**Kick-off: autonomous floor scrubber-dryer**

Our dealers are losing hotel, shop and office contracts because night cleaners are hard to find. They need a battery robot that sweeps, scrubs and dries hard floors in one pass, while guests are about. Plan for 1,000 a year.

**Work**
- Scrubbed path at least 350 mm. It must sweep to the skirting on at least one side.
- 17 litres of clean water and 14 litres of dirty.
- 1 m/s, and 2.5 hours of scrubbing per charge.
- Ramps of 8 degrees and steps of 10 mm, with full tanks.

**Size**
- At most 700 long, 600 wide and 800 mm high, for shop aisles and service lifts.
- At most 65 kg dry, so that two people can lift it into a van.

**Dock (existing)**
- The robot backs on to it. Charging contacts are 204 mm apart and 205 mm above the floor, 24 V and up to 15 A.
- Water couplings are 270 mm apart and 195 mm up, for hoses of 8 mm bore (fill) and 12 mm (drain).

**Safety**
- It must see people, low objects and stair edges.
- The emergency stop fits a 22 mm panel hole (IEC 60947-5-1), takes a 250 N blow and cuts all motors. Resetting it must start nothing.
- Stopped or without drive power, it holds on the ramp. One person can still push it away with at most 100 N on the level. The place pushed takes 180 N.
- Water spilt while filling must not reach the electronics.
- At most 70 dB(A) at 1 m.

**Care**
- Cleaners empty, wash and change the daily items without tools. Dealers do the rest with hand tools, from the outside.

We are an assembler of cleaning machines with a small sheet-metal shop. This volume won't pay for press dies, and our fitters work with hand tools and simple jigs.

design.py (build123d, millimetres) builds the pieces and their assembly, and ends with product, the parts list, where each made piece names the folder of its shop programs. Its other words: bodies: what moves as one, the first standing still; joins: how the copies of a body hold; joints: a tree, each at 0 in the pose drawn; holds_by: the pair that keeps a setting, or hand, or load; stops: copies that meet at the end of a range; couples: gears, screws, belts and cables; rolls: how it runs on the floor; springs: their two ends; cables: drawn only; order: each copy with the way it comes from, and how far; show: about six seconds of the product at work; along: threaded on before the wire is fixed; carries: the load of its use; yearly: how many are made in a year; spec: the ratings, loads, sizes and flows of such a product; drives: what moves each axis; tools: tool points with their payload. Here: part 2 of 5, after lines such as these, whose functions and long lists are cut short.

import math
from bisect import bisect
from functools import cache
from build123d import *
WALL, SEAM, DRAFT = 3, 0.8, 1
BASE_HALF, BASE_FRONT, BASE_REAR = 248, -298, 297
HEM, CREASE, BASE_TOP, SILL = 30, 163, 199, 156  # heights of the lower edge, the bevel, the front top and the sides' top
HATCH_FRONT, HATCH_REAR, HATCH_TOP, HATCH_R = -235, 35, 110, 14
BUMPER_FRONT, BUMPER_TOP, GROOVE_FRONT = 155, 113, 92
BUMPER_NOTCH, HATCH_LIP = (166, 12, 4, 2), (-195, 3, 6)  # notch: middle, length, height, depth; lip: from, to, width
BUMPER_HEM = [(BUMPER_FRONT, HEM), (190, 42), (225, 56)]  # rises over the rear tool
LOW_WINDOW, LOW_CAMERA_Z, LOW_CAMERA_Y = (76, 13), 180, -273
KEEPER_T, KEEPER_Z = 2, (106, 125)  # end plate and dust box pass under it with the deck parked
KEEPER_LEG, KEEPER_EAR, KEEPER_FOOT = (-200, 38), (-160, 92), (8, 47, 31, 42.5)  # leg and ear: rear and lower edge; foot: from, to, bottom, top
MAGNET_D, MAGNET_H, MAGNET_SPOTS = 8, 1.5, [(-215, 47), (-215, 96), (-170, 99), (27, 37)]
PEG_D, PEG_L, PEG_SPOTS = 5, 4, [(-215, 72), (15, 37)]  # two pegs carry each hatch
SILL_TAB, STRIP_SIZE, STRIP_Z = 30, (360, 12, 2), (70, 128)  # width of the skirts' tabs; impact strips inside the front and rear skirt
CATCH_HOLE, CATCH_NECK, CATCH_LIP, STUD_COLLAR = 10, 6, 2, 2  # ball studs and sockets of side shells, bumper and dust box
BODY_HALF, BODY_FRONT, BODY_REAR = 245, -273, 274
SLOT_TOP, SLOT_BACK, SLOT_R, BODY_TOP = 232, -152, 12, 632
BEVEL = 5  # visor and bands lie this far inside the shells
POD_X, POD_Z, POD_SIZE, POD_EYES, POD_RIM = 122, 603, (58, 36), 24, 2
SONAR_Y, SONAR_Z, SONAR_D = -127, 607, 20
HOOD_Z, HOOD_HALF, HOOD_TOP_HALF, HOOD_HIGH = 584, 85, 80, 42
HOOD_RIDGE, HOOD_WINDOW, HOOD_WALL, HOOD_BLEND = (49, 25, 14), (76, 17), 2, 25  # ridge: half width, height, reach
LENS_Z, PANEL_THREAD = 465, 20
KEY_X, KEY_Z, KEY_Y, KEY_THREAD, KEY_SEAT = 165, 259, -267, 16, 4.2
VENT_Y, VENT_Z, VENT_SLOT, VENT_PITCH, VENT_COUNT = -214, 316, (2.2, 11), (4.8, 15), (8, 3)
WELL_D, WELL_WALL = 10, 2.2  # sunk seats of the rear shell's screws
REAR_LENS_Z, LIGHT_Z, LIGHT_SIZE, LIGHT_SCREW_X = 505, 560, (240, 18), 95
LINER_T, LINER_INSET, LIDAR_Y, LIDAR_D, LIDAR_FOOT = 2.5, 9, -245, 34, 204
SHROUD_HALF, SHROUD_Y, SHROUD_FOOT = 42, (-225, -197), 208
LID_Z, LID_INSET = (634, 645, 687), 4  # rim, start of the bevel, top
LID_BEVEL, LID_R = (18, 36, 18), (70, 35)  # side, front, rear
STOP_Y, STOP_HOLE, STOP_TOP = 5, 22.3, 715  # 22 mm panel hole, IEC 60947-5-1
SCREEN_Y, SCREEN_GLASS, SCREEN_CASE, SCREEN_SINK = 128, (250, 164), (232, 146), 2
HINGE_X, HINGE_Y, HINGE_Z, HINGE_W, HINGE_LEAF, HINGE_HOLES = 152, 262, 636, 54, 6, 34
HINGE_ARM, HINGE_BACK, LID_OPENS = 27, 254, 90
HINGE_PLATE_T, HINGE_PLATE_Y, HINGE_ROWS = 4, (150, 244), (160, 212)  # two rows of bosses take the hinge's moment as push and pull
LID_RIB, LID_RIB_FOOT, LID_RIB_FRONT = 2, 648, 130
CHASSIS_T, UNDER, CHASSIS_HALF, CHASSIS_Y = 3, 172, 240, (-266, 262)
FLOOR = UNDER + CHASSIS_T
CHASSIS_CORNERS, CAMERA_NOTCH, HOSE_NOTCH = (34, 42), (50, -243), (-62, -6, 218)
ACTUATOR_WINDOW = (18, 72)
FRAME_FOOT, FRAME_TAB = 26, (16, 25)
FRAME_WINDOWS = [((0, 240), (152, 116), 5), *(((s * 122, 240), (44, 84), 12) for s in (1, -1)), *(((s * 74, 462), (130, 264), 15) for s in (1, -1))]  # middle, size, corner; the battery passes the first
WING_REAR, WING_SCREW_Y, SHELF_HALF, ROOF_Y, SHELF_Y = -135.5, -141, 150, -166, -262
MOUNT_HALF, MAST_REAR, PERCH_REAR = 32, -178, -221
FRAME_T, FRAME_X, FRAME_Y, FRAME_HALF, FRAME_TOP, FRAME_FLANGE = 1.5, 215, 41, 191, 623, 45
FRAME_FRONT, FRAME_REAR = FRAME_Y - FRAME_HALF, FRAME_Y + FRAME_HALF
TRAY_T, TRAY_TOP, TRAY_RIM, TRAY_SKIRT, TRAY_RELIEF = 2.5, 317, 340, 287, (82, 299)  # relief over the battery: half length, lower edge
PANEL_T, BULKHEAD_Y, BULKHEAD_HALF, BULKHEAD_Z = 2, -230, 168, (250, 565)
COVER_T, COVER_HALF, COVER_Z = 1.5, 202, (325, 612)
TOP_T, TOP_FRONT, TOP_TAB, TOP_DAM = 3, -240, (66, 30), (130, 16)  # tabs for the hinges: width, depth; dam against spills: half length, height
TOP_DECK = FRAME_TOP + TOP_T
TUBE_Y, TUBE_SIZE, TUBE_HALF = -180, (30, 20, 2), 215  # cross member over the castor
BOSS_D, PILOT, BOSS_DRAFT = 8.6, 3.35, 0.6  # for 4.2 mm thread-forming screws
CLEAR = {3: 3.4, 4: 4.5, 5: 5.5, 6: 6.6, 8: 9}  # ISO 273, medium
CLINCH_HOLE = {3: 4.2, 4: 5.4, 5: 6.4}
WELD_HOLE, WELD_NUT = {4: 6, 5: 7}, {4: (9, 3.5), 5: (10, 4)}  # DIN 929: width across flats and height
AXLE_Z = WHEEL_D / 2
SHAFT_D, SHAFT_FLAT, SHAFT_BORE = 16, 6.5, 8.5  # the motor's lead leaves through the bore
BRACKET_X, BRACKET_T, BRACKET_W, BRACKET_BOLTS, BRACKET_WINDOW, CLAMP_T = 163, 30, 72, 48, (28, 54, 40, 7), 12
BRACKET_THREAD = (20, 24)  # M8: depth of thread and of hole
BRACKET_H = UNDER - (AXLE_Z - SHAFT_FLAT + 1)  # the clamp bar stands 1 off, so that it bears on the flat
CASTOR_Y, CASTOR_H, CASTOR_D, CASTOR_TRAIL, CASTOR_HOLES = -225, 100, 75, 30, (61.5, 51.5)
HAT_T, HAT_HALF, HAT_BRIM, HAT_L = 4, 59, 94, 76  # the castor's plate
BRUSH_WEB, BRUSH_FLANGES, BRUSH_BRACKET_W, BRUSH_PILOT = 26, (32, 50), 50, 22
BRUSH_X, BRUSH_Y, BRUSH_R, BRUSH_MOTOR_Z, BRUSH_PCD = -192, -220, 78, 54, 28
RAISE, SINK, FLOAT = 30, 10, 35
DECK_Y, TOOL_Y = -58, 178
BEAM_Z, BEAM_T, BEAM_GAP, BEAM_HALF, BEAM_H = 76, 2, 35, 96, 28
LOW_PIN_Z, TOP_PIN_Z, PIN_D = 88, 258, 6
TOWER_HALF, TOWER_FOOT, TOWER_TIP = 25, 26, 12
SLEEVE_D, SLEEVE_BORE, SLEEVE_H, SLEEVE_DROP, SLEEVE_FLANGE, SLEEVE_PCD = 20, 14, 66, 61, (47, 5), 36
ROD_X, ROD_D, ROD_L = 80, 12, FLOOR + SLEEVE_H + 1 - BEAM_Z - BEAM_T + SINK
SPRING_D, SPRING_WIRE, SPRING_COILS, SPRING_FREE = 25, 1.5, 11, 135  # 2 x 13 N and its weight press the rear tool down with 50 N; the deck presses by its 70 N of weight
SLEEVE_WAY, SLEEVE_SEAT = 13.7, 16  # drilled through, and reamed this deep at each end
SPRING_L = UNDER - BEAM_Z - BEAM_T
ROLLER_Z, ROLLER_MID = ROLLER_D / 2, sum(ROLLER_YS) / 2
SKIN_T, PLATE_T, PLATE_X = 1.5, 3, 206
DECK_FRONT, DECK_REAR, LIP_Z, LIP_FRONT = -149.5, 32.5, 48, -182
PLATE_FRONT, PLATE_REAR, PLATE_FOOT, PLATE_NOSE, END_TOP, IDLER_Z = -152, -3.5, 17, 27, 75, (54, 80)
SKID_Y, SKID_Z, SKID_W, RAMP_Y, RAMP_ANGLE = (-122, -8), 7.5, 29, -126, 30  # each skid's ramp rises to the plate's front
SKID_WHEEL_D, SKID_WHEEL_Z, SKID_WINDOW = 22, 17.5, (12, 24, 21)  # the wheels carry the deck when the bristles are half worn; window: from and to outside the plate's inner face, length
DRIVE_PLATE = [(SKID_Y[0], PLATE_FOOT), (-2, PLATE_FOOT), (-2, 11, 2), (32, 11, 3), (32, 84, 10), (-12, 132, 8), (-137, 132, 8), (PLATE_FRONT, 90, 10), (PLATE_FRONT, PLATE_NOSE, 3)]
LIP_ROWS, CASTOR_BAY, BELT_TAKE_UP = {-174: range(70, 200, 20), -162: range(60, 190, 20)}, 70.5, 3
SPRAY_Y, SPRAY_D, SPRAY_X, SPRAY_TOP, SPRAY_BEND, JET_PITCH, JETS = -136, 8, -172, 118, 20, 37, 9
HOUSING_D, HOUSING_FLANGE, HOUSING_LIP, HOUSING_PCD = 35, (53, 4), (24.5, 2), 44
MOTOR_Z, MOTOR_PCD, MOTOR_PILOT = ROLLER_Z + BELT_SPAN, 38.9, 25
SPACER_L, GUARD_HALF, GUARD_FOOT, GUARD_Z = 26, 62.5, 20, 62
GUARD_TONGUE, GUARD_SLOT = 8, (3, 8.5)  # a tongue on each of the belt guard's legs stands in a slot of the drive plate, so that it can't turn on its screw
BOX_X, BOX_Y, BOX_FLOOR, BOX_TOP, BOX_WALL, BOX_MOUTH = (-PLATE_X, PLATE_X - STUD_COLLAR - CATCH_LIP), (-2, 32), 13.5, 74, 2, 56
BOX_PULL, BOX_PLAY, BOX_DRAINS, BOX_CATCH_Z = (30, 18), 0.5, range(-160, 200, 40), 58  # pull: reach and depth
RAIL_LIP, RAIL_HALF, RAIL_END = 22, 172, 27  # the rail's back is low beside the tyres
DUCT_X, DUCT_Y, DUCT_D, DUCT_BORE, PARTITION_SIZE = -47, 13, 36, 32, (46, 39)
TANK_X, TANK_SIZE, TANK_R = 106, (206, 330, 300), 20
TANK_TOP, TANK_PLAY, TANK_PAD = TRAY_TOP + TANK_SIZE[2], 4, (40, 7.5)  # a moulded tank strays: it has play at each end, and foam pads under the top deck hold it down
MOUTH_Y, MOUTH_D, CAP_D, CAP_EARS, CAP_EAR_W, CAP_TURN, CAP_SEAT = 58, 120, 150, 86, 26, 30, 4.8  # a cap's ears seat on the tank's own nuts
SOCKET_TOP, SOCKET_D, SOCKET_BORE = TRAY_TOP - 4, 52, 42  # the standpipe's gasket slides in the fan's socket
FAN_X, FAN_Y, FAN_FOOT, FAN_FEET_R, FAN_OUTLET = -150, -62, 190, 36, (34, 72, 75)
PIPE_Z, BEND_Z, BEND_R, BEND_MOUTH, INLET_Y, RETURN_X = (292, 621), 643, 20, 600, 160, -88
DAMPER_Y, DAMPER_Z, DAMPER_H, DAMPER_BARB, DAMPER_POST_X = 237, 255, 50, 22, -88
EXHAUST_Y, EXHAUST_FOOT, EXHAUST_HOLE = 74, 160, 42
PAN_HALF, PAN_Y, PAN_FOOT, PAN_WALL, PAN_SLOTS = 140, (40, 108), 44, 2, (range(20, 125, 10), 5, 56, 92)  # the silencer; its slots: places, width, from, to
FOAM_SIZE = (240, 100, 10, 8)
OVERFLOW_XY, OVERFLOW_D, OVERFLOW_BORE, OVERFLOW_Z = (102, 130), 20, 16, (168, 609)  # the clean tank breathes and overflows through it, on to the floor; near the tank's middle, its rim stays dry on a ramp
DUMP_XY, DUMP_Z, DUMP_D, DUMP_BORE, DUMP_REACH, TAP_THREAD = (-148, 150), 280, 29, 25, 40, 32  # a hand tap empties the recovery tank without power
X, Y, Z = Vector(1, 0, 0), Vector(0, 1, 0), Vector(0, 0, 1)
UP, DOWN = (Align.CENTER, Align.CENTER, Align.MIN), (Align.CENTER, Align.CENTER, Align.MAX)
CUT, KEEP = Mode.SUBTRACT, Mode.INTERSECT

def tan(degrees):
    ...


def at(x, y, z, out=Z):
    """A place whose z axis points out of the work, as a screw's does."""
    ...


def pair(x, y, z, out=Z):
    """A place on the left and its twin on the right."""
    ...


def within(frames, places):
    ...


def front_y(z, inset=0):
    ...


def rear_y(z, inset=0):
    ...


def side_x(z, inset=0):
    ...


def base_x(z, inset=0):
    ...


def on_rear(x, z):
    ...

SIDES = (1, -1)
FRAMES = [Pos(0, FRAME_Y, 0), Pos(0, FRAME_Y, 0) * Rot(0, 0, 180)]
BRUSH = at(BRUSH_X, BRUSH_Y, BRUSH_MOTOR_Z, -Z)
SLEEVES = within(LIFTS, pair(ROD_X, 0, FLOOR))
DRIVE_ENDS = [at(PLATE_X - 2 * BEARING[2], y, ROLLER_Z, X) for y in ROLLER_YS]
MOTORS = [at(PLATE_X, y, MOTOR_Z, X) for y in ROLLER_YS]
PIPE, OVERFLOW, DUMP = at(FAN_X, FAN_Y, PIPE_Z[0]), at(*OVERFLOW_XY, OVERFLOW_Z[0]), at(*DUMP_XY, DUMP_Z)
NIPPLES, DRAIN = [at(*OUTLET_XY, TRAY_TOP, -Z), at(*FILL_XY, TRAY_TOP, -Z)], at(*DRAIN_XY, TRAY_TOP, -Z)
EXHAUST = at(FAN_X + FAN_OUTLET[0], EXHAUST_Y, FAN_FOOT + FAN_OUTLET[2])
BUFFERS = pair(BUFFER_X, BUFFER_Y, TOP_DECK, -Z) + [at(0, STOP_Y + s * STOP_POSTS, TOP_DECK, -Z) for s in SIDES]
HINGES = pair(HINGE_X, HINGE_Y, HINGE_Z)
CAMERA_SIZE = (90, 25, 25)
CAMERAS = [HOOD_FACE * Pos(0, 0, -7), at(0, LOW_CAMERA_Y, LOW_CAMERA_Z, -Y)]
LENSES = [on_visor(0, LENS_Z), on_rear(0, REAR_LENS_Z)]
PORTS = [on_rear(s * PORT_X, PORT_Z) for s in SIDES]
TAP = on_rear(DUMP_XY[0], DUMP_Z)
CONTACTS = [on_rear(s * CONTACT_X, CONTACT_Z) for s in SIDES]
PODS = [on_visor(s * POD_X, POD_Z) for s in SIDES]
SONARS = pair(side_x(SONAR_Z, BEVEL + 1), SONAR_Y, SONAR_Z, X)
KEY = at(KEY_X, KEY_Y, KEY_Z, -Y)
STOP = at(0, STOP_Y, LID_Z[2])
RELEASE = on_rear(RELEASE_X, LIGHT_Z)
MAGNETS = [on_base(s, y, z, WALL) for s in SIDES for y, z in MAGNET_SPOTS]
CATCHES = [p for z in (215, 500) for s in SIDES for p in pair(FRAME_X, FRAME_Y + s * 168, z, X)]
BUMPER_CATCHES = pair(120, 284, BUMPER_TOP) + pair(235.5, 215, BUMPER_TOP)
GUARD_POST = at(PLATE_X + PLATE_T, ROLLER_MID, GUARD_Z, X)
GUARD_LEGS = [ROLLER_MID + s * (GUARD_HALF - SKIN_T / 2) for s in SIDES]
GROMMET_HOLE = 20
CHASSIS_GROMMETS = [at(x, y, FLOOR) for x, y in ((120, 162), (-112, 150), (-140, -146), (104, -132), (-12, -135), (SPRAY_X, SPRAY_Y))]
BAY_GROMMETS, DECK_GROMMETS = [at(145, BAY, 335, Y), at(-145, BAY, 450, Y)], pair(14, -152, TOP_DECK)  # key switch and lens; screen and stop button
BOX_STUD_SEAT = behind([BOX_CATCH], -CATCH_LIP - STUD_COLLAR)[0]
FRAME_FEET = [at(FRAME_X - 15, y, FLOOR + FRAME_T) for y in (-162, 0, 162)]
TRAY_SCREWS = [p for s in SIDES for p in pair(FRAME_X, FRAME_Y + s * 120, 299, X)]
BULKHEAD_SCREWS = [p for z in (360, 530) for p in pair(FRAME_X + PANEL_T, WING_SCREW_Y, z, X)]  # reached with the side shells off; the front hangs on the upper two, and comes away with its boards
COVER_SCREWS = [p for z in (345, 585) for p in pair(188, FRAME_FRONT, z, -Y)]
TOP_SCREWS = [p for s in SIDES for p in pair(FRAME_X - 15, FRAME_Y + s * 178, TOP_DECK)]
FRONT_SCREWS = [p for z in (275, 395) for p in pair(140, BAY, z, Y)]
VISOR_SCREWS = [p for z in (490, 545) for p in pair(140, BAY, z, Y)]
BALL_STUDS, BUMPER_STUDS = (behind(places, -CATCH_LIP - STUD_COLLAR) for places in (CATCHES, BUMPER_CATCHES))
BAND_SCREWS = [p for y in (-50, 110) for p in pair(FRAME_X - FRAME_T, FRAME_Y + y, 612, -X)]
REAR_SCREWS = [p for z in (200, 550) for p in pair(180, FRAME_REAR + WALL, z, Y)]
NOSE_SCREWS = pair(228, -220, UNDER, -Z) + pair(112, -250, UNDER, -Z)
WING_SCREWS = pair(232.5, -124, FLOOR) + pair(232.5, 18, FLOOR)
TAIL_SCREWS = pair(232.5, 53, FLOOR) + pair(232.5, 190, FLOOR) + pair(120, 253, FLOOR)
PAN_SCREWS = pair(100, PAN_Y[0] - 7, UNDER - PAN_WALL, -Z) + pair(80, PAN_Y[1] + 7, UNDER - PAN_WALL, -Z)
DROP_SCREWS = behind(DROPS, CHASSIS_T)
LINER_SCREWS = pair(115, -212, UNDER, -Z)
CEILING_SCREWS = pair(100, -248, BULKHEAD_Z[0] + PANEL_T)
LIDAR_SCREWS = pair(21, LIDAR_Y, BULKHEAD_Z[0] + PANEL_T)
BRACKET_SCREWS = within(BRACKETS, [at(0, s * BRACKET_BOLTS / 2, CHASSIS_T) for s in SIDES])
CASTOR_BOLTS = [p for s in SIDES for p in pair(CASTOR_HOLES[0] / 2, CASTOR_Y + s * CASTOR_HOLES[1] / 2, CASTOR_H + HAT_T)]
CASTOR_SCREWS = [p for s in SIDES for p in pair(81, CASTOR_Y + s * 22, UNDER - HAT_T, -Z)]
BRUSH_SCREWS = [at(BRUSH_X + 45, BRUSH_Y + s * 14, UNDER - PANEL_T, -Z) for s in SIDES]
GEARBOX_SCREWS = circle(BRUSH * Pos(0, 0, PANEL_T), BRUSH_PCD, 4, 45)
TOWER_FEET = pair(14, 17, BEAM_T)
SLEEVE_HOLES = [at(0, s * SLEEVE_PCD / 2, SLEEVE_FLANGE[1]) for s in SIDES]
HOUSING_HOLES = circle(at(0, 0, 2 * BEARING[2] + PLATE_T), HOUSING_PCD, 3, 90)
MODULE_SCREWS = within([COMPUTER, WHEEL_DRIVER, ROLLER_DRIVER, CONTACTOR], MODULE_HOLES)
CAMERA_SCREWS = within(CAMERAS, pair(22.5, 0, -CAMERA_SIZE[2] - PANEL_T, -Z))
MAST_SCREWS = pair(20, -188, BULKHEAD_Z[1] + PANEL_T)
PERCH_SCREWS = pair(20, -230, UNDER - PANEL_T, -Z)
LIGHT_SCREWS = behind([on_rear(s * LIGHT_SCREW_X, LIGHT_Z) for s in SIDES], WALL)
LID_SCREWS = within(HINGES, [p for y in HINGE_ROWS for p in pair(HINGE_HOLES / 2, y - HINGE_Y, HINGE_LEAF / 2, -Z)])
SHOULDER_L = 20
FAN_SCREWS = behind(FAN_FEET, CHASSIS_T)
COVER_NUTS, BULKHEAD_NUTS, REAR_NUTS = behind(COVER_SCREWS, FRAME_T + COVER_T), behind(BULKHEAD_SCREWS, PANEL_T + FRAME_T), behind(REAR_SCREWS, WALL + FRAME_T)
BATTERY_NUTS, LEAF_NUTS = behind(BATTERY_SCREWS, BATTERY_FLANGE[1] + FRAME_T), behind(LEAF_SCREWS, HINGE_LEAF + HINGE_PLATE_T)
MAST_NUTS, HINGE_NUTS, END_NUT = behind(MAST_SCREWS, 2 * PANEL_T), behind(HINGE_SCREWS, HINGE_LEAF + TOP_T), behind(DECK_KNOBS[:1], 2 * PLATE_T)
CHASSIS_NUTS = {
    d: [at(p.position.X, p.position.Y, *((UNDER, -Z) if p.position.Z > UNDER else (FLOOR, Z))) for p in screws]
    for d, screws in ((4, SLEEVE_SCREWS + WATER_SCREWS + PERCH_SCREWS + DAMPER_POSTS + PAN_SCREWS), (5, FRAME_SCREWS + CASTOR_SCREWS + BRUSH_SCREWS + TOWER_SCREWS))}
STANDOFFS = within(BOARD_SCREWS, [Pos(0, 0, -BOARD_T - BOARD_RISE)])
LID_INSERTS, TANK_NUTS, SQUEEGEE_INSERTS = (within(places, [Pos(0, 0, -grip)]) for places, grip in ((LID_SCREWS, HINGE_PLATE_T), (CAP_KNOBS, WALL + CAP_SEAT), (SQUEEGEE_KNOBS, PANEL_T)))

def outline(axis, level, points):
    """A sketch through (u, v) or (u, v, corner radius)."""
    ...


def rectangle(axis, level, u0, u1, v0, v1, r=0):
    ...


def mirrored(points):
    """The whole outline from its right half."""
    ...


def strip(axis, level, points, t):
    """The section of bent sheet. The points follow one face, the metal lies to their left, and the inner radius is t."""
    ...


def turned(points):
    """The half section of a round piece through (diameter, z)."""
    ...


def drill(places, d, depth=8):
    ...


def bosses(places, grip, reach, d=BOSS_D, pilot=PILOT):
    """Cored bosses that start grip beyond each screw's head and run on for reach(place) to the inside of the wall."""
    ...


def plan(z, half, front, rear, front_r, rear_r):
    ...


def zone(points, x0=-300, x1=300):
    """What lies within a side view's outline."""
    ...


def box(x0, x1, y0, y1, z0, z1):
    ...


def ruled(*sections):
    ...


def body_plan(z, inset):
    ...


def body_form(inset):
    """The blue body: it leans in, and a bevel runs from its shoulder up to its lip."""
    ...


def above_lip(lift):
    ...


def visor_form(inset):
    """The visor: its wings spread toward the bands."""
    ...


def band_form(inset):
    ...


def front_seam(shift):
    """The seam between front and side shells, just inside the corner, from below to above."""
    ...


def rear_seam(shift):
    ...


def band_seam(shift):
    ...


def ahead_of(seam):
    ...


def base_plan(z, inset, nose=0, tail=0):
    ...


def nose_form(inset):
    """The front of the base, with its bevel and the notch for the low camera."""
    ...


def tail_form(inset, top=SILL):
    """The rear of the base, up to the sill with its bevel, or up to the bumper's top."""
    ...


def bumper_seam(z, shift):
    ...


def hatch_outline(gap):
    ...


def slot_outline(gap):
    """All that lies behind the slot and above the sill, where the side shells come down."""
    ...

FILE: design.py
@cache
def lid_form(inset):
    rim, start, top = LID_Z
    d = LID_INSET + inset
    side, front, rear = (LID_INSET + b + inset * (math.hypot(b, top - start) - b) / (top - start) for b in LID_BEVEL)
    with BuildPart() as form:
        loft([body_plan(rim - 40, d), body_plan(start - inset / 4, d), plan(top - inset, side_x(start, side), front_y(start, front), rear_y(start, rear), LID_R[0] - inset, LID_R[1] - inset)], ruled=True)
        half, long = (v / 2 + 0.5 + inset for v in SCREEN_GLASS)
        extrude(rectangle("Z", top - SCREEN_SINK - inset, -half, half, SCREEN_Y - long, SCREEN_Y + long, 6 + inset), 10, dir=Z, mode=CUT)
    return form.part


def hood_form(inset):
    """The hood over the depth camera, on the visor's face: a roof that blends into two cheeks, and a face that looks down."""
    half, high, reach = HOOD_RIDGE
    eaves = 1.5 * HOOD_HIGH - high / 2
    with BuildPart() as form:
        extrude(outline("X", -100, [(-high, -reach / 2), (eaves, -reach / 2), (high - (eaves - high) / 2, 1.75 * reach), (-high, 1.75 * reach)]).translate((0, 0, -1.22 * inset)), 200, dir=X)
        for s in SIDES:  # cheeks
            corner, ridge, top = Vector(s * HOOD_HALF, 0, 0), Vector(s * half, high, reach), Vector(s * HOOD_TOP_HALF, HOOD_HIGH, 0)
            out = ((top - corner).cross(ridge - corner) * s).normalized()
            split(bisect_by=Plane(corner - out * inset, z_dir=out), keep=Keep.BOTTOM)
        fillet([edge for edge in form.edges() if edge.center().Y > high and abs(edge.center().X) > half and edge.center().Z > -reach / 2], HOOD_BLEND - inset)
        split(bisect_by=Plane((0, 0, -1.22 * inset), z_dir=(0, -reach, high)), keep=Keep.BOTTOM)
    return form.part


@cache
def ceiling_form(inset):
    """Roof of the lidar slot, seen from below, with the shroud behind the lidar."""
    low = SLOT_TOP - LINER_T
    with BuildPart() as form:
        add(box(-300, 300, -320, -100, low + inset, low + 60))
        extrude(rectangle("Z", low + inset, -SHROUD_HALF + inset, SHROUD_HALF - inset, SHROUD_Y[0] + inset, SHROUD_Y[1] - inset, 12 - inset), low - SHROUD_FOOT, dir=-Z, taper=3)
    return form.part


# Covers

@cache
def make_front_shell():
    with BuildPart() as shell:
        add(body_form(0))
        add(ahead_of(front_seam(-SEAM / 4)), mode=KEEP)
        add(body_form(WALL), mode=CUT)
        add(above_lip(-SEAM / 2), mode=CUT)
        split(bisect_by=Plane.XY.offset(SLOT_TOP), keep=Keep.TOP)
        split(bisect_by=Plane.XY.offset(BODY_TOP), keep=Keep.BOTTOM)
        bosses(FRONT_SCREWS, PANEL_T, lambda p: BULKHEAD_Y - front_y(p.Z, WALL))
        with Locations(KEY):  # seat of the key switch
            with Locations((0, 0, -KEY_SEAT)):
                Cone(12, 12.1, KEY_SEAT - 0.5, align=UP)
            Cylinder(9.8, 5, align=UP, mode=CUT)
        drill([KEY], KEY_THREAD + 0.3)
        with BuildSketch(Plane.YZ.offset(-200)):  # cooling slots of the electronics bay, right side only
            columns, rows = VENT_COUNT
            with Locations([(VENT_Y + (i - (columns - 1) / 2) * VENT_PITCH[0], VENT_Z + (j - 1 + i % 2 / 2) * VENT_PITCH[1]) for i in range(columns) for j in range(rows - i % 2)]):
                SlotOverall(*VENT_SLOT[::-1], rotation=90)
        extrude(amount=-60, mode=CUT)
    return shell.part


@cache
def make_left_shell():
    with BuildPart() as shell:
        add(body_form(0))
        add(zone(front_seam(SEAM / 4) + rear_seam(-SEAM / 4)[::-1], x0=200), mode=KEEP)
        add(body_form(WALL), mode=CUT)
        add(above_lip(-SEAM / 2), mode=CUT)
        add(zone([(-300, SLOT_TOP), (SLOT_BACK + SEAM, SLOT_TOP, 4), *slot_outline(SEAM)[:2], (400, BODY_TOP), (-300, BODY_TOP)]), mode=KEEP)
        bosses(BALL_STUDS[::2], 0, lambda p: side_x(p.Z, WALL) - p.X)
    return shell.part


def other_side(part):
    with BuildPart() as twin:
        add(part)
        mirror(about=Plane.YZ, mode=Mode.REPLACE)
    return twin.part


def make_right_shell():
    return other_side(make_left_shell())


def rear_wells(wall, reach):
    """The sunk seats of the rear shell's screws: their hollows, or with a wall their outsides."""
    cone = lambda long: Solid.make_cone(WELL_D / 2 + wall, WELL_D / 2 + wall + long * tan(DRAFT), long, Plane.XY.offset(-WALL if wall else 0))
    return [p * cone(rear_y(p.position.Z, -reach) - p.position.Y + (WALL if wall else 0)) for p in REAR_SCREWS]


@cache
def make_rear_shell():
    with BuildPart() as shell:
        add(body_form(0))
        add(ahead_of(rear_seam(SEAM / 4)), mode=CUT)
        add(body_form(WALL), mode=CUT)
        add(box(-300, 300, 0, 400, SILL + SEAM, BODY_TOP), mode=KEEP)
        add(rear_wells(WELL_WALL, -WALL / 2))
        add(rear_wells(0, 1), mode=CUT)
        for places, d in ((PORTS + LENSES[1:], PANEL_THREAD + 0.4), ([TAP], TAP_THREAD + 0.4), (CONTACTS, CLEAR[6]), (LIGHT_SCREWS + REAR_SCREWS, CLEAR[4]), ([on_rear(40, LIGHT_Z)], 8), ([RELEASE], STOP_HOLE)):
            drill([at(*p.position, Y) for p in places], d)
        with Locations(*HINGES):
            Box(HINGE_W + 2, 40, 2 * (HINGE_ARM + 9), mode=CUT)
    return shell.part


@cache
def make_visor():
    with BuildPart() as visor:
        add(visor_form(0))
        add(ahead_of(band_seam(-SEAM / 2)), mode=KEEP)
        add(visor_form(WALL), mode=CUT)
        add(above_lip(SEAM / 2), mode=KEEP)
        split(bisect_by=Plane.XY.offset(BODY_TOP), keep=Keep.BOTTOM)
        bosses(VISOR_SCREWS, PANEL_T, lambda p: BULKHEAD_Y - front_y(p.Z, BEVEL + WALL))
        with BuildSketch(*(at(*p.position, -Y) for p in PODS)):
            SlotOverall(*(size - 2 * POD_RIM + 0.8 for size in POD_SIZE))
        extrude(amount=8, both=True, mode=CUT)
        extrude(rectangle("Y", -270, -HOOD_RIDGE[0], HOOD_RIDGE[0], HOOD_Z + 3, HOOD_Z + HOOD_HIGH - 5, 2), 40, dir=Y, mode=CUT)
        drill([at(*LENSES[0].position, Y)], PANEL_THREAD + 0.4)
        drill(SONARS, SONAR_D)
    return visor.part


@cache
def make_left_band():
    with BuildPart() as band:
        add(band_form(0))
        add(zone(band_seam(SEAM / 2) + rear_seam(-SEAM / 4)[::-1], x0=200), mode=KEEP)
        add(band_form(WALL), mode=CUT)
        add(above_lip(SEAM / 2), mode=KEEP)
        split(bisect_by=Plane.XY.offset(BODY_TOP), keep=Keep.BOTTOM)
        bosses(BAND_SCREWS[::2], FRAME_T, lambda p: side_x(p.Z, BEVEL + WALL) - FRAME_X)
    return band.part


def make_right_band():
    return other_side(make_left_band())


def make_camera_hood():
    with BuildPart() as hood:
        add(hood_form(0))
        add(hood_form(HOOD_WALL), mode=CUT)
        split(bisect_by=Plane.XY, keep=Keep.TOP)
        extrude(outline("Z", -1, mirrored([(HOOD_HALF - 3, 2), (HOOD_TOP_HALF - 2.6, HOOD_HIGH - 1.4, HOOD_BLEND / 2)])), 20, dir=Z, mode=KEEP)  # lands in place of feather edges
        (long, high), middle = HOOD_WINDOW, HOOD_RIDGE[1] / 2 + 0.5
        extrude(outline("Z", -1, mirrored([(long / 2 - 2, middle - high / 2, 2), (long / 2, middle + high / 6, 2), (long / 2 - 6, middle + high / 2, 2)])), 20, dir=Z, mode=CUT)
    return hood.part


def hinge_notches():
    return [p * box(-HINGE_W / 2 - 1, HINGE_W / 2 + 1, -12, 12, -8, 8) for p in HINGES]


@cache
def make_lid():
    rim, _, top = LID_Z
    with BuildPart() as lid:
        add(lid_form(0))
        add(lid_form(WALL), mode=CUT)
        split(bisect_by=Plane.XY.offset(rim), keep=Keep.TOP)
        for x in {p.position.X for p in LID_SCREWS}:  # ribs tie the hinges' bosses to each other, the rear wall and the top
            rib = ruled(*(rectangle("Z", z, x - t / 2, x + t / 2, front, BODY_REAR) for z, t, front in ((LID_RIB_FOOT, LID_RIB - 0.8, HINGE_ROWS[0]), (top, LID_RIB, LID_RIB_FRONT))))
            add(rib & lid_form(WALL / 2))
        bosses(LID_SCREWS, HINGE_PLATE_T, lambda p: top - WALL - p.Z - HINGE_PLATE_T, d=10.5, pilot=6)
        drill(LID_INSERTS, 6, 6.5)  # seats of the M5 inserts
        bosses([at(p.position.X, p.position.Y, rim, -Z) for p in BUFFERS], 0, lambda p: top - WALL - rim, d=10.5, pilot=6)  # stand on the buffers
        add(hinge_notches(), mode=CUT)
        with BuildSketch(Plane.XY.offset(top)):
            with Locations((0, SCREEN_Y)):
                RectangleRounded(SCREEN_CASE[0] + 1, SCREEN_CASE[1] + 1, 4)
        extrude(amount=-10, mode=CUT)
        drill([STOP], STOP_HOLE)
    return lid.part


@cache
def make_hinge_plate():
    with BuildPart() as plate:
        extrude(rectangle("Z", HINGE_LEAF / 2, -HINGE_W / 2, HINGE_W / 2, *(y - HINGE_Y for y in HINGE_PLATE_Y), 4), HINGE_PLATE_T, dir=Z)
        drill(within([HINGES[0].inverse()], LID_SCREWS[:4]), CLEAR[5])
        drill(within([HINGES[0].inverse()], LEAF_NUTS[:2]), CLINCH_HOLE[5])
    return plate.part


def sill_tabs(places):
    """Tabs under the sill, each with a boss that rises to the chassis."""
    for p in (q.position for q in places):
        if abs(p.X) > FRAME_X:
            ends = sorted(math.copysign(x, p.X) for x in (abs(p.X) - 5, base_x(SILL, 1.5)))
            add(box(*ends, p.Y - SILL_TAB / 2, p.Y + SILL_TAB / 2, SILL - WALL, SILL))
        else:
            add(box(p.X - SILL_TAB / 2, p.X + SILL_TAB / 2, p.Y - 5, BODY_REAR, SILL - WALL, SILL))
    bosses(places, CHASSIS_T, lambda p: UNDER - SILL)


@cache
def make_front_skirt():
    with BuildPart() as skirt:
        add(nose_form(0))
        add(nose_form(WALL), mode=CUT)
        add(box(-300, 300, -400, HATCH_REAR, HEM, 300), mode=KEEP)
        add([zone(slot_outline(0)), zone(hatch_outline(0))], mode=CUT)
        for s in SIDES:  # the slot's rear edge runs on as a groove to the hatch
            add(ruled(*(rectangle("Z", z, *sorted((s * base_x(z, SEAM), s * BASE_HALF)), SLOT_BACK + back, SLOT_BACK + SEAM - back) for z, back in ((HATCH_TOP - 1, 0.1), (SILL + SLOT_R, -0.5)))), mode=CUT)
        sill_tabs(WING_SCREWS)
        bosses(NOSE_SCREWS, CHASSIS_T, lambda p: BASE_TOP - WALL - FLOOR)
        drill([at(p.position.X, p.position.Y, BASE_TOP) for p in LINER_SCREWS], BOSS_D + 1.5)
        with BuildSketch(at(0, LOW_CAMERA_Y + 3, LOW_CAMERA_Z - 2, -Y)):
            SlotOverall(*LOW_WINDOW)
        extrude(amount=16, mode=CUT)
    return skirt.part


@cache
def make_rear_skirt():
    with BuildPart() as skirt:
        add(tail_form(0))
        add(tail_form(WALL), mode=CUT)
        add(zone([(HATCH_REAR + SEAM / 2, HEM), bumper_seam(HEM, -SEAM), bumper_seam(BUMPER_TOP + 1.5, -SEAM), (400, BUMPER_TOP + 1.5), (400, 300), (HATCH_REAR + SEAM / 2, 300)]), mode=KEEP)
        extrude(body_plan(SILL - WALL, 5), WALL, dir=Z, mode=CUT)
        sill_tabs(TAIL_SCREWS)
        bosses(BUMPER_STUDS, 0, lambda p: SILL - WALL - p.Z)
        for p in BUMPER_STUDS[2:]:  # the ledge widens over these bosses
            ends = sorted(math.copysign(x, p.position.X) for x in (abs(p.position.X) - 6, base_x(SILL, 1.5)))
            add(box(*ends, p.position.Y - 7, p.position.Y + 7, SILL - WALL, SILL))
        low, high = BUMPER_TOP, BUMPER_TOP + 1.5  # the bumper's seam runs on as a groove
        groove = [(GROOVE_FRONT, low), (BUMPER_FRONT, low), (BUMPER_FRONT, high), (GROOVE_FRONT + 2, high), (GROOVE_FRONT + 2, high + 7), (GROOVE_FRONT, high + 7)]
        add([zone(groove, x0=base_x(low, 1.2)), zone(groove, x1=-base_x(low, 1.2))], mode=CUT)
    return skirt.part


def bumper_outline():
    return [bumper_seam(HEM, SEAM), *BUMPER_HEM[1:], (400, BUMPER_HEM[-1][1]), (400, 300), bumper_seam(300, SEAM)]


def make_rear_bumper():  # it pulls down off four ball studs, which opens the rear tool to the hand
    with BuildPart() as bumper:
        add(tail_form(0, BUMPER_TOP))
        add(tail_form(WALL, BUMPER_TOP), mode=CUT)
        add(zone(bumper_outline()), mode=KEEP)
        extrude(base_plan(BUMPER_TOP - WALL, 20), WALL, dir=Z, mode=CUT)
        y, long, high, deep = BUMPER_NOTCH
        for s in SIDES:  # finger notches
            add(ruled(*(rectangle("Z", z, *sorted((s * base_x(z, d), s * BASE_HALF)), y - half, y + half) for z, d, half in ((BUMPER_TOP - high, deep / 4, long / 4), (BUMPER_TOP, deep, long / 2)))), mode=CUT)
        drill(BUMPER_CATCHES, CATCH_HOLE, WALL)
    return bumper.part


@cache
def make_left_hatch():
    with BuildPart() as hatch:
        extrude(outline("Y", HATCH_FRONT, [(base_x(z, d), z) for z, d in ((HEM, 0), (HATCH_TOP, 0), (HATCH_TOP, WALL), (HEM, WALL))]), HATCH_REAR - HATCH_FRONT - SEAM / 2, dir=Y)
        add(zone(hatch_outline(1.5)), mode=KEEP)
        with Locations((BASE_HALF, HATCH_FRONT + 50, HATCH_TOP)):  # thumbnail notch
            Box(20, 12, 6, mode=CUT)
        front, rear, wide = HATCH_LIP  # the lower edge turns in
        add(ruled(*(rectangle("X", base_x(HEM, inset), front + k, rear - k, HEM + k / 4, HEM + t) for inset, k, t in ((WALL / 2, 0, 2.2), (WALL + wide, 0.6, 2)))))
        with Locations(*(at(base_x(z, WALL / 2), y, z, -X) for y, z in PEG_SPOTS)):
            Cone(PEG_D / 2 + 0.05, PEG_D / 2 - 0.2, WALL / 2 + PEG_L, align=UP)
        with Locations(*MAGNETS[:len(MAGNET_SPOTS)]):
            Hole(MAGNET_D / 2 + 0.05, MAGNET_H)
    return hatch.part


def make_right_hatch():
    return other_side(make_left_hatch())


def make_hatch_keeper():  # it backs the hatch along its top, its front and its lower rear corner
    (low, high), (leg, sole), (ear, lobe), (toe, heel, bottom, top), front, rear = KEEPER_Z, KEEPER_LEG, KEEPER_EAR, KEEPER_FOOT, HATCH_FRONT - 2, HATCH_REAR + 0.5
    with BuildPart() as keeper:
        extrude(outline("Z", 0, [
            (front, sole, 3), (leg, sole, 3), (leg, lobe, 6), (ear, lobe, 3), (ear, low, 6), (rear, low, 2), (rear, top, 2),
            (toe, top, 3), (toe, bottom, 3), (heel, bottom, 3), (heel, high, 3), (front, high, 3)]), KEEPER_T, dir=Z)
        drill([at(y, z, 0) for y, z in PEG_SPOTS], PEG_D + 0.4)
    return keeper.part


def make_slot_floor():
    with BuildPart() as liner:
        extrude(body_plan(BASE_TOP, LINER_INSET), LINER_T, dir=Z)
        split(bisect_by=Plane.XZ.offset(-SLOT_BACK), keep=Keep.TOP)
        bosses(LINER_SCREWS, CHASSIS_T, lambda p: BASE_TOP - FLOOR)
    return liner.part


def make_slot_ceiling():
    low, foot, half = SLOT_TOP - LINER_T, BASE_TOP + LINER_T + 0.8, side_x(SLOT_TOP, WALL + 0.4)
    with BuildPart() as liner:
        add(ceiling_form(0))
        add(ceiling_form(LINER_T), mode=CUT)
        add(ruled(body_plan(SHROUD_FOOT - 5, 12), body_plan(low - 1, 6), body_plan(SLOT_TOP - 0.8, 3.6), body_plan(SLOT_TOP + 5, 3.2)), mode=KEEP)
        split(bisect_by=Plane.XZ.offset(-SLOT_BACK), keep=Keep.TOP)
        loft([rectangle("Z", SLOT_TOP, -half, half, SLOT_BACK - 2.6, SLOT_BACK), rectangle("Z", foot, 0.5 - half, half - 0.5, SLOT_BACK - 2.2, SLOT_BACK - 0.4)])  # back wall
        bosses(CEILING_SCREWS, PANEL_T, lambda p: BULKHEAD_Z[0] - SLOT_TOP)
        drill([at(0, LIDAR_Y, SLOT_TOP)], LIDAR_D + 2, 4)
    return liner.part


# Frame

def make_chassis():
    (front, rear), (right, left, deep) = CHASSIS_Y, HOSE_NOTCH
    half = [(*CAMERA_NOTCH, 4), (CAMERA_NOTCH[0], front, 4), (CHASSIS_HALF, front, CHASSIS_CORNERS[0]), (CHASSIS_HALF, rear, CHASSIS_CORNERS[1])]
    notch = [(left, rear, 4), (left, deep, DUCT_D / 2), (right, deep, DUCT_D / 2), (right, rear, 4)]
    with BuildPart() as plate:
        extrude(outline("Z", UNDER, half + notch + mirrored(half)[len(half):]), CHASSIS_T, dir=Z)
        with BuildSketch(Plane.XY.offset(UNDER)):
            with Locations([(ACTUATOR_WINDOW[0], y) for y in (DECK_Y, TOOL_Y)]):
                RectangleRounded(ACTUATOR_WINDOW[1], BEAM_GAP + 1, 5)
        extrude(amount=CHASSIS_T, mode=CUT)
        for (x, y, *_), d in (((DUCT_X, DUCT_Y), DUCT_D + 10), (EXHAUST.position, EXHAUST_HOLE), (OVERFLOW_XY, OVERFLOW_D + 2 * TANK_PLAY)):
            drill([at(x, y, FLOOR)], d)
        drill(CHASSIS_GROMMETS, GROMMET_HOLE)
        drill(SLEEVES, SLEEVE_D + 0.3)
        drill(BRACKET_SCREWS, CLEAR[8])
        drill(NOSE_SCREWS + WING_SCREWS + TAIL_SCREWS + LINER_SCREWS + FAN_SCREWS + DROP_SCREWS, CLEAR[4])
        for d, nuts in CHASSIS_NUTS.items():
            drill(nuts, WELD_HOLE[d])
    return plate.part


def make_cross_member():
    wide, high, wall = TUBE_SIZE
    with BuildPart() as tube:
        with BuildSketch(Plane.YZ):
            RectangleRounded(wide, high, 2 * wall)
            RectangleRounded(wide - 2 * wall, high - 2 * wall, wall, mode=CUT)
        extrude(amount=TUBE_HALF, both=True)
    return tube.part

@cache
def make_side_frame():
    """One piece for both sides: it is alike fore and aft."""
    inner, end, top = FRAME_X - FRAME_FLANGE, FRAME_HALF - 5, FRAME_TOP - 4
    own = lambda places: within([f.inverse() for f in FRAMES[:1]], places[::2]) + within([f.inverse() for f in FRAMES[1:]], places[1::2])
    with BuildPart() as frame:
        extrude(strip("Z", FLOOR + 5, [(inner, -FRAME_HALF), (FRAME_X, -FRAME_HALF), (FRAME_X, FRAME_HALF), (inner, FRAME_HALF)], FRAME_T), top - FLOOR - 5, dir=Z)
        extrude(strip("Y", -end, [(FRAME_X - FRAME_FOOT, FLOOR), (FRAME_X, FLOOR), (FRAME_X, FLOOR + 20)], FRAME_T), 2 * end, dir=Y)
        for y in (-end, end - FRAME_TAB[0]):  # tabs for the top deck
            extrude(strip("Y", y, [(FRAME_X, top - 10), (FRAME_X, FRAME_TOP), (FRAME_X - FRAME_TAB[1], FRAME_TOP)], FRAME_T), FRAME_TAB[0], dir=Y)
        with BuildSketch(Plane.YZ.offset(FRAME_X)):
            for middle, size, corner in FRAME_WINDOWS:
                with Locations(middle):
                    RectangleRounded(*size, corner)
        extrude(amount=-FRAME_T, mode=CUT)
        drill(FRAME_FEET, CLEAR[5], 3)
        for places in (BAND_SCREWS, TRAY_SCREWS, COVER_SCREWS):
            drill(own(places), CLEAR[4], 4)
        drill(own(REAR_NUTS) + own(BULKHEAD_NUTS), CLINCH_HOLE[4], 2)
        drill(within([FRAMES[0].inverse()], BATTERY_NUTS), CLINCH_HOLE[5], 2)
        drill(own(CATCHES), CATCH_HOLE, 2)
        drill(own(TOP_SCREWS)[:2], CLINCH_HOLE[4], 6)
    return frame.part


def make_tank_tray():
    half, reach = FRAME_X - FRAME_T, TANK_SIZE[1] / 2 + TANK_PLAY + TRAY_T
    rim = FRAME_X - FRAME_TAB[1] - 3  # half length: the rims pass down between the side frames' tabs
    with BuildPart() as tray:
        extrude(strip("Y", FRAME_Y - reach + 8, [(half, TRAY_SKIRT), (half, TRAY_TOP), (-half, TRAY_TOP), (-half, TRAY_SKIRT)], TRAY_T), 2 * reach - 16, dir=Y)
        low = TRAY_TOP - TRAY_T
        extrude(strip("X", -rim, [(FRAME_Y - reach, TRAY_RIM), (FRAME_Y - reach, low), (FRAME_Y + reach, low), (FRAME_Y + reach, TRAY_RIM)], TRAY_T), 2 * rim, dir=X)
        extrude(rectangle("X", half, FRAME_Y - TRAY_RELIEF[0], FRAME_Y + TRAY_RELIEF[0], TRAY_SKIRT - 10, TRAY_RELIEF[1], 4), TRAY_T, dir=-X, mode=CUT)
        extrude(rectangle("Z", low, DUMP_XY[0] - 22, DUMP_XY[0] + 22, DUMP_XY[1] - 20, DUMP_XY[1] + DUMP_REACH + TANK_PLAY, 8), TRAY_T, dir=Z, mode=CUT)
        drill([PIPE], SOCKET_D + 6, 30)
        drill([*NIPPLES, DRAIN], 34)
        drill([at(*OVERFLOW_XY, TRAY_TOP)], OVERFLOW_D + 2 * TANK_PLAY)
        drill(TRAY_SCREWS, CLINCH_HOLE[4], 5)
    return tray.part


def make_bulkhead():
    (low, high), foot, wing = BULKHEAD_Z, BULKHEAD_Z[0] + PANEL_T, FRAME_X + PANEL_T
    with BuildPart() as panel:
        extrude(strip("Z", low + 6, mirrored([(-wing, WING_REAR), (-wing, BULKHEAD_Y + wing - BULKHEAD_HALF), (-BULKHEAD_HALF, BULKHEAD_Y)]), PANEL_T), high - low - 12, dir=Z)
        extrude(strip("X", -SHELF_HALF, [(ROOF_Y, high), (BULKHEAD_Y, high), (BULKHEAD_Y, foot), (SHELF_Y, foot)], PANEL_T), 2 * SHELF_HALF, dir=X)
        z = BULKHEAD_SCREWS[-1].position.Z  # open slots, to hang it on the upper screws
        extrude(rectangle("X", -wing, WING_SCREW_Y, WING_REAR, z - CLEAR[4] / 2, z + CLEAR[4] / 2), 2 * wing, dir=X, mode=CUT)
        drill(FRONT_SCREWS + VISOR_SCREWS + CEILING_SCREWS + MODULE_SCREWS + BULKHEAD_SCREWS, CLEAR[4], 3)
        drill(LIDAR_SCREWS, CLEAR[3], 3)
        drill(STANDOFFS, CLINCH_HOLE[3], 3)
        drill(MAST_NUTS, CLINCH_HOLE[4], 3)
        drill(BAY_GROMMETS, GROMMET_HOLE, 3)
    return panel.part


def make_board_cover():
    with BuildPart() as cover:
        extrude(rectangle("Y", FRAME_FRONT + FRAME_T, -COVER_HALF, COVER_HALF, *COVER_Z, 6), COVER_T, dir=Y)
        drill(COVER_NUTS, CLINCH_HOLE[4])
    return cover.part


def make_top_deck():
    (wide, deep), (half, high), bend, reach = TOP_TAB, TOP_DAM, 3 * TOP_T, DUCT_D / 2 + TANK_PLAY
    with BuildPart() as deck:
        extrude(body_plan(FRAME_TOP, BEVEL + WALL + 1.5), TOP_T, dir=Z)
        add(box(-300, 300, TOP_FRONT + bend, HINGE_BACK - bend, FRAME_TOP, TOP_DECK), mode=KEEP)
        extrude(strip("X", -half, [(TOP_FRONT, FRAME_TOP + high), (TOP_FRONT, FRAME_TOP), (TOP_FRONT + 2 * bend, FRAME_TOP)], TOP_T), 2 * half, dir=X)
        for p in HINGES:
            extrude(strip("X", p.position.X - wide / 2, [(HINGE_BACK, TOP_DECK - deep), (HINGE_BACK, TOP_DECK), (HINGE_BACK - 2 * bend, TOP_DECK)], TOP_T), wide, dir=X)
        with BuildSketch(Plane.XY.offset(FRAME_TOP)):  # room round the caps and the two bends
            for s in SIDES:
                with Locations((s * TANK_X, MOUTH_Y)):
                    Circle(CAP_D / 2 + TANK_PLAY)
                    SlotCenterToCenter(2 * CAP_EARS, CAP_EAR_W + 2 * TANK_PLAY, rotation=90 - s * CAP_TURN)
            SlotCenterPoint((DUCT_X, DAMPER_Y), (DUCT_X, INLET_Y), 2 * reach)
            SlotCenterPoint(((FAN_X + RETURN_X) / 2, FAN_Y), (RETURN_X, FAN_Y), 2 * reach)
        extrude(amount=TOP_T, mode=CUT)
        drill(TOP_SCREWS, CLEAR[4])
        drill(HINGE_NUTS, CLINCH_HOLE[5], 4)
        drill(DECK_GROMMETS, GROMMET_HOLE)
    return deck.part


def make_camera_mast():
    back = CAMERAS[0] * Pos(0, 0, -CAMERA_SIZE[2])
    top, along = (back * Pos(0, 8, 0)).position, back.y_axis.direction
    heel = top - along * ((top.Z - BULKHEAD_Z[1]) / along.Z)
    with BuildPart() as mast:
        extrude(strip("X", -MOUNT_HALF, [(top.Y, top.Z), (heel.Y, heel.Z), (MAST_REAR, heel.Z)], PANEL_T), 2 * MOUNT_HALF, dir=X)
        drill(CAMERA_SCREWS[:2], CLEAR[3], 3)
        drill(MAST_SCREWS, CLEAR[4], 3)
    return mast.part


def make_camera_perch():
    y, z = LOW_CAMERA_Y + CAMERA_SIZE[2], UNDER - PANEL_T
    with BuildPart() as perch:
        extrude(strip("X", -MOUNT_HALF, [(y, LOW_CAMERA_Z + 9), (y, z), (PERCH_REAR, z)], PANEL_T), 2 * MOUNT_HALF, dir=X)
        drill(CAMERA_SCREWS[2:], CLEAR[3], 3)
        drill(PERCH_SCREWS, CLEAR[4], 3)
    return perch.part


def pan_form(inset, top=UNDER):
    sections = []
    for z in (PAN_FOOT + inset, top):
        d = inset + (UNDER - z) * tan(DRAFT)
        sections.append(rectangle("Z", z, d - PAN_HALF, PAN_HALF - d, PAN_Y[0] + d, PAN_Y[1] - d, 14 - d))
    return ruled(*sections)


def make_silencer_pan():  # the fan blows into it, and the damp air leaves under the chassis
    places, wide, low, high = PAN_SLOTS
    with BuildPart() as pan:
        add(pan_form(0))
        with BuildSketch(Plane.XY.offset(UNDER)):  # ears
            with Locations([(p.position.X, p.position.Y) for p in PAN_SCREWS]):
                RectangleRounded(24, 16, 4)
        extrude(amount=-PAN_WALL)
        add(pan_form(PAN_WALL, UNDER + 1), mode=CUT)
        with BuildSketch(Plane.XZ.offset(-PAN_Y[1])):  # outlet
            with Locations([(x, (low + high) / 2) for x in places]):
                SlotOverall(high - low, wide, rotation=90)
        extrude(amount=3 * PAN_WALL, mode=CUT)
        drill(PAN_SCREWS, CLEAR[4], PAN_WALL)
        drill([at(PAN_HALF - 16, PAN_Y[0] + 16, PAN_FOOT)], 8, 2 * PAN_WALL)  # drain
    return pan.part


def make_exhaust_foam():
    long, high, t, r = FOAM_SIZE
    with BuildPart() as pad:
        with BuildSketch():
            RectangleRounded(long, high, r)
        extrude(amount=t)
    return pad.part


CONTACT_PROFILE = [(22, 4), (24, 3), (24, 0), (6, 0), (6, -17.2), (4.4, -18)]  # a head on an M6 stud


@cache
def make_charging_contact():
    with BuildPart() as contact:
        revolve(solid_profile(CONTACT_PROFILE), Axis.Z)
    return contact.part


# Running gear

@cache
def make_wheel_bracket():
    """Hangs under the chassis; the motor's shaft lies in its slot."""
    with BuildPart() as block:
        Box(BRACKET_T, BRACKET_W, BRACKET_H, align=DOWN)
        with BuildSketch(Plane.YZ):
            with Locations((0, AXLE_Z - UNDER - SHAFT_D / 2)):
                SlotOverall(2 * SHAFT_D, SHAFT_D, rotation=90)
            wide, long, middle, corner = BRACKET_WINDOW
            with Locations((0, -middle)):
                RectangleRounded(wide, long, corner)
        extrude(amount=BRACKET_T, both=True, mode=CUT)
        bolts = [at(0, s * BRACKET_BOLTS / 2, z) for s in SIDES for z in (0, -BRACKET_H)]
        drill(bolts, 8, BRACKET_THREAD[0])
        drill(bolts, 6.8, BRACKET_THREAD[1])
    return block.part


@cache
def make_clamp_bar():
    with BuildPart() as bar:
        Box(BRACKET_T, BRACKET_W, CLAMP_T, align=DOWN)
        with GridLocations(0, BRACKET_BOLTS, 1, 2):
            Hole(CLEAR[8] / 2)
    return bar.part


def make_castor_plate():
    seat = CASTOR_H + HAT_T
    with BuildPart() as plate:
        extrude(strip("Y", CASTOR_Y - HAT_L / 2, mirrored([(HAT_BRIM, UNDER), (HAT_HALF, UNDER), (HAT_HALF, seat)]), HAT_T), HAT_L, dir=Y)
        drill(CASTOR_BOLTS, CLEAR[8])
        drill(CASTOR_SCREWS, CLEAR[5])
    return plate.part


def make_brush_bracket():
    web, (upper, lower) = BRUSH_X + BRUSH_WEB, BRUSH_FLANGES
    with BuildPart() as bracket:
        extrude(strip("Y", BRUSH_Y - BRUSH_BRACKET_W / 2, [(web + upper, UNDER), (web, UNDER), (web, BRUSH_MOTOR_Z), (web - lower, BRUSH_MOTOR_Z)], PANEL_T), BRUSH_BRACKET_W, dir=Y)
        drill([BRUSH], BRUSH_PILOT + 0.2)
        drill(GEARBOX_SCREWS, CLEAR[3])
        drill(BRUSH_SCREWS, CLEAR[5])
    return bracket.part


# Lifts

@cache
def make_lift_tower():
    pin = TOP_PIN_Z - FLOOR
    tip = pin + FLOAT + TOWER_TIP
    with BuildPart() as tower:
        extrude(strip("X", -TOWER_HALF, [(0, tip), (0, 0), (TOWER_FOOT, 0)], BEAM_T), 2 * TOWER_HALF, dir=X)
        extrude(outline("Y", -1, mirrored([(TOWER_HALF, -1), (TOWER_HALF, pin - 40), (TOWER_TIP, tip, 6)])), TOWER_FOOT + 2, dir=Y, mode=KEEP)
        with BuildSketch(Plane.XZ):  # the upper pin floats in this slot
            with Locations((0, pin + FLOAT / 2)):
                SlotOverall(FLOAT + PIN_D, PIN_D + 0.3, rotation=90)
        extrude(amount=-BEAM_T, mode=CUT)
        drill(TOWER_FEET, CLEAR[5], 3)
    return tower.part


@cache
def make_lift_beam():
    half = BEAM_GAP / 2 + BEAM_T
    with BuildPart() as beam:
        extrude(strip("X", -BEAM_HALF, mirrored([(-half, BEAM_H), (-half, 0)]), BEAM_T), 2 * BEAM_HALF, dir=X)
        drill(pair(ROD_X, 0, 0), CLEAR[6])
        drill([at(0, 0, LOW_PIN_Z - BEAM_Z, Y)], PIN_D + 0.2, 30)
    return beam.part


SLEEVE_PROFILE = [(SLEEVE_D - 1, SLEEVE_H), (SLEEVE_D, SLEEVE_H - 0.5), (SLEEVE_D, SLEEVE_FLANGE[1]), SLEEVE_FLANGE, (SLEEVE_FLANGE[0], 0), (SLEEVE_D, 0), (SLEEVE_D, 1 - SLEEVE_DROP), (SLEEVE_D - 2, -SLEEVE_DROP)]
ROD_PROFILE = [(ROD_D - 2, ROD_L), (ROD_D - 0.05, ROD_L - 1), (ROD_D - 0.05, 0.5), (ROD_D - 1, 0)]
ROD_THREAD = (15, 19)  # M6: depth of thread and of hole


def groove(d, z0, z1):
    revolve(turned([(d, z0), (40, z0), (40, z1), (d, z1)]), Axis.Z, mode=CUT)


def solid_profile(profile, bore=0):
    return turned([(bore, profile[0][1]), *profile, (bore, profile[-1][1])])


@cache
def make_guide_sleeve():
    with BuildPart() as sleeve:
        revolve(solid_profile(SLEEVE_PROFILE, SLEEVE_WAY), Axis.Z)
        drill([at(0, 0, SLEEVE_H), at(0, 0, -SLEEVE_DROP)], SLEEVE_BORE, SLEEVE_SEAT)  # H7 for the bushes
        drill(SLEEVE_HOLES, CLEAR[4], 6)
    return sleeve.part


@cache
def make_guide_rod():
    with BuildPart() as rod:
        revolve(solid_profile(ROD_PROFILE), Axis.Z)
        ends = [at(0, 0, 0), at(0, 0, ROD_L)]
        drill(ends, 6, ROD_THREAD[0])
        drill(ends, 5, ROD_THREAD[1])
    return rod.part


@cache
def make_tool_spring():
    return tube(SPRING_D, SPRING_D - 2 * SPRING_WIRE, SPRING_L)


# Brush deck

JET_XS = [(k - JETS // 2) * JET_PITCH for k in range(JETS)]
JET_D = 1  # the pump runs in bursts, which fill all jets alike


def make_deck_hood():
    x0, lip = PLATE_T - PLATE_X, LIP_Z + SKIN_T
    with BuildPart() as hood:
        extrude(strip("X", x0, [(DECK_REAR, BEAM_Z), (DECK_FRONT, BEAM_Z), (DECK_FRONT, lip), (LIP_FRONT, lip)], SKIN_T), PLATE_X - x0, dir=X)
        drill([at(0, CASTOR_Y, LIP_Z)], 2 * CASTOR_BAY, 2)  # room for the castor
        drill([at(x, SPRAY_Y, BEAM_Z) for x in JET_XS] + [p for y, row in LIP_ROWS.items() for x in row for p in pair(x, y, LIP_Z)], 4, 3)
        drill(pair(ROD_X, DECK_Y, BEAM_Z), CLEAR[6])
        drill([at(DUCT_X, DUCT_Y, BEAM_Z)], DUCT_BORE)
    return hood.part


def make_box_rail():
    front, rear, low, x0 = BOX_Y[0] - BOX_PLAY - SKIN_T, DECK_REAR + SKIN_T, BOX_FLOOR - SKIN_T, PLATE_T - PLATE_X
    with BuildPart() as rail:
        extrude(strip("X", x0, [(front, RAIL_LIP), (front, low), (rear, low), (rear, BEAM_Z)], SKIN_T), PLATE_X - x0, dir=X)
        for s in SIDES:
            extrude(outline("Y", DECK_REAR, [(s * RAIL_HALF, BEAM_Z), (s * RAIL_HALF, RAIL_END, 8), (s * PLATE_X, RAIL_END), (s * PLATE_X, BEAM_Z)]), SKIN_T, dir=Y, mode=CUT)
        drill([at(x, sum(BOX_Y) / 2, low) for x in BOX_DRAINS], 10, 2)
    return rail.part


def skid(side):
    """The runner that is bent outward from a side plate, with a ramp in front and a window for its wheel."""
    near, far, free = side * PLATE_X, side * (PLATE_X + SKID_W), SKID_W - 2 * PLATE_T - 1
    section = [(far, SKID_Z), (near, SKID_Z), (near, PLATE_NOSE)]
    extrude(strip("Y", SKID_Y[0], section[::-side], PLATE_T), SKID_Y[1] - SKID_Y[0], dir=Y)
    ramp = [(PLATE_FRONT, SKID_Z + (RAMP_Y - PLATE_FRONT) * tan(RAMP_ANGLE)), (RAMP_Y, SKID_Z), (SKID_Y[0], SKID_Z)]
    extrude(strip("X", far, ramp, PLATE_T), free, dir=X * -side)
    a, b, long = SKID_WINDOW
    extrude(rectangle("Z", SKID_Z, *sorted((near + side * a, near + side * b)), ROLLER_MID - long / 2, ROLLER_MID + long / 2, 2), PLATE_T, dir=Z, mode=CUT)
    drill([at(near, ROLLER_MID, SKID_WHEEL_Z, X)], 5, PLATE_T)  # tapped M5


SKID_WHEEL = [(SKID_WHEEL_D - 2, SHOULDER_L - 0.3), (SKID_WHEEL_D, SHOULDER_L - 1.3), (SKID_WHEEL_D, 11.5), (SKID_WHEEL_D - 2, 10.5), (9, 10.5), (9, 0.3)]
SKID_WHEEL_BORE = 6.1


@cache
def make_skid_wheel():
    with BuildPart() as wheel:
        revolve(solid_profile(SKID_WHEEL, SKID_WHEEL_BORE), Axis.Z)
    return wheel.part


def make_drive_plate():
    with BuildPart() as plate:
        extrude(outline("X", PLATE_X, DRIVE_PLATE), PLATE_T, dir=X)
        skid(1)
        drill([BOX_STUD_SEAT], BOX_STUD[-1][0] + 0.2)
        drill(DRIVE_ENDS, HOUSING_LIP[0], 30)
        drill(within(DRIVE_ENDS, HOUSING_HOLES), CLEAR[4])
        drill([GUARD_POST], CLEAR[5])
        with BuildSketch(*(at(PLATE_X, y, GUARD_Z, X) for y in GUARD_LEGS)):  # for the belt guard's tongues
            RectangleRounded(*GUARD_SLOT, 0.5)
        extrude(amount=PLATE_T, mode=CUT)
        with BuildSketch(*MOTORS):  # slots to tension the belts
            SlotCenterToCenter(BELT_TAKE_UP, MOTOR_PILOT + 0.4, rotation=90)
            with PolarLocations(MOTOR_PCD / 2, 4, 45, rotate=False):
                SlotCenterToCenter(BELT_TAKE_UP, CLEAR[4], rotation=90)
        extrude(amount=PLATE_T, mode=CUT)
    return plate.part
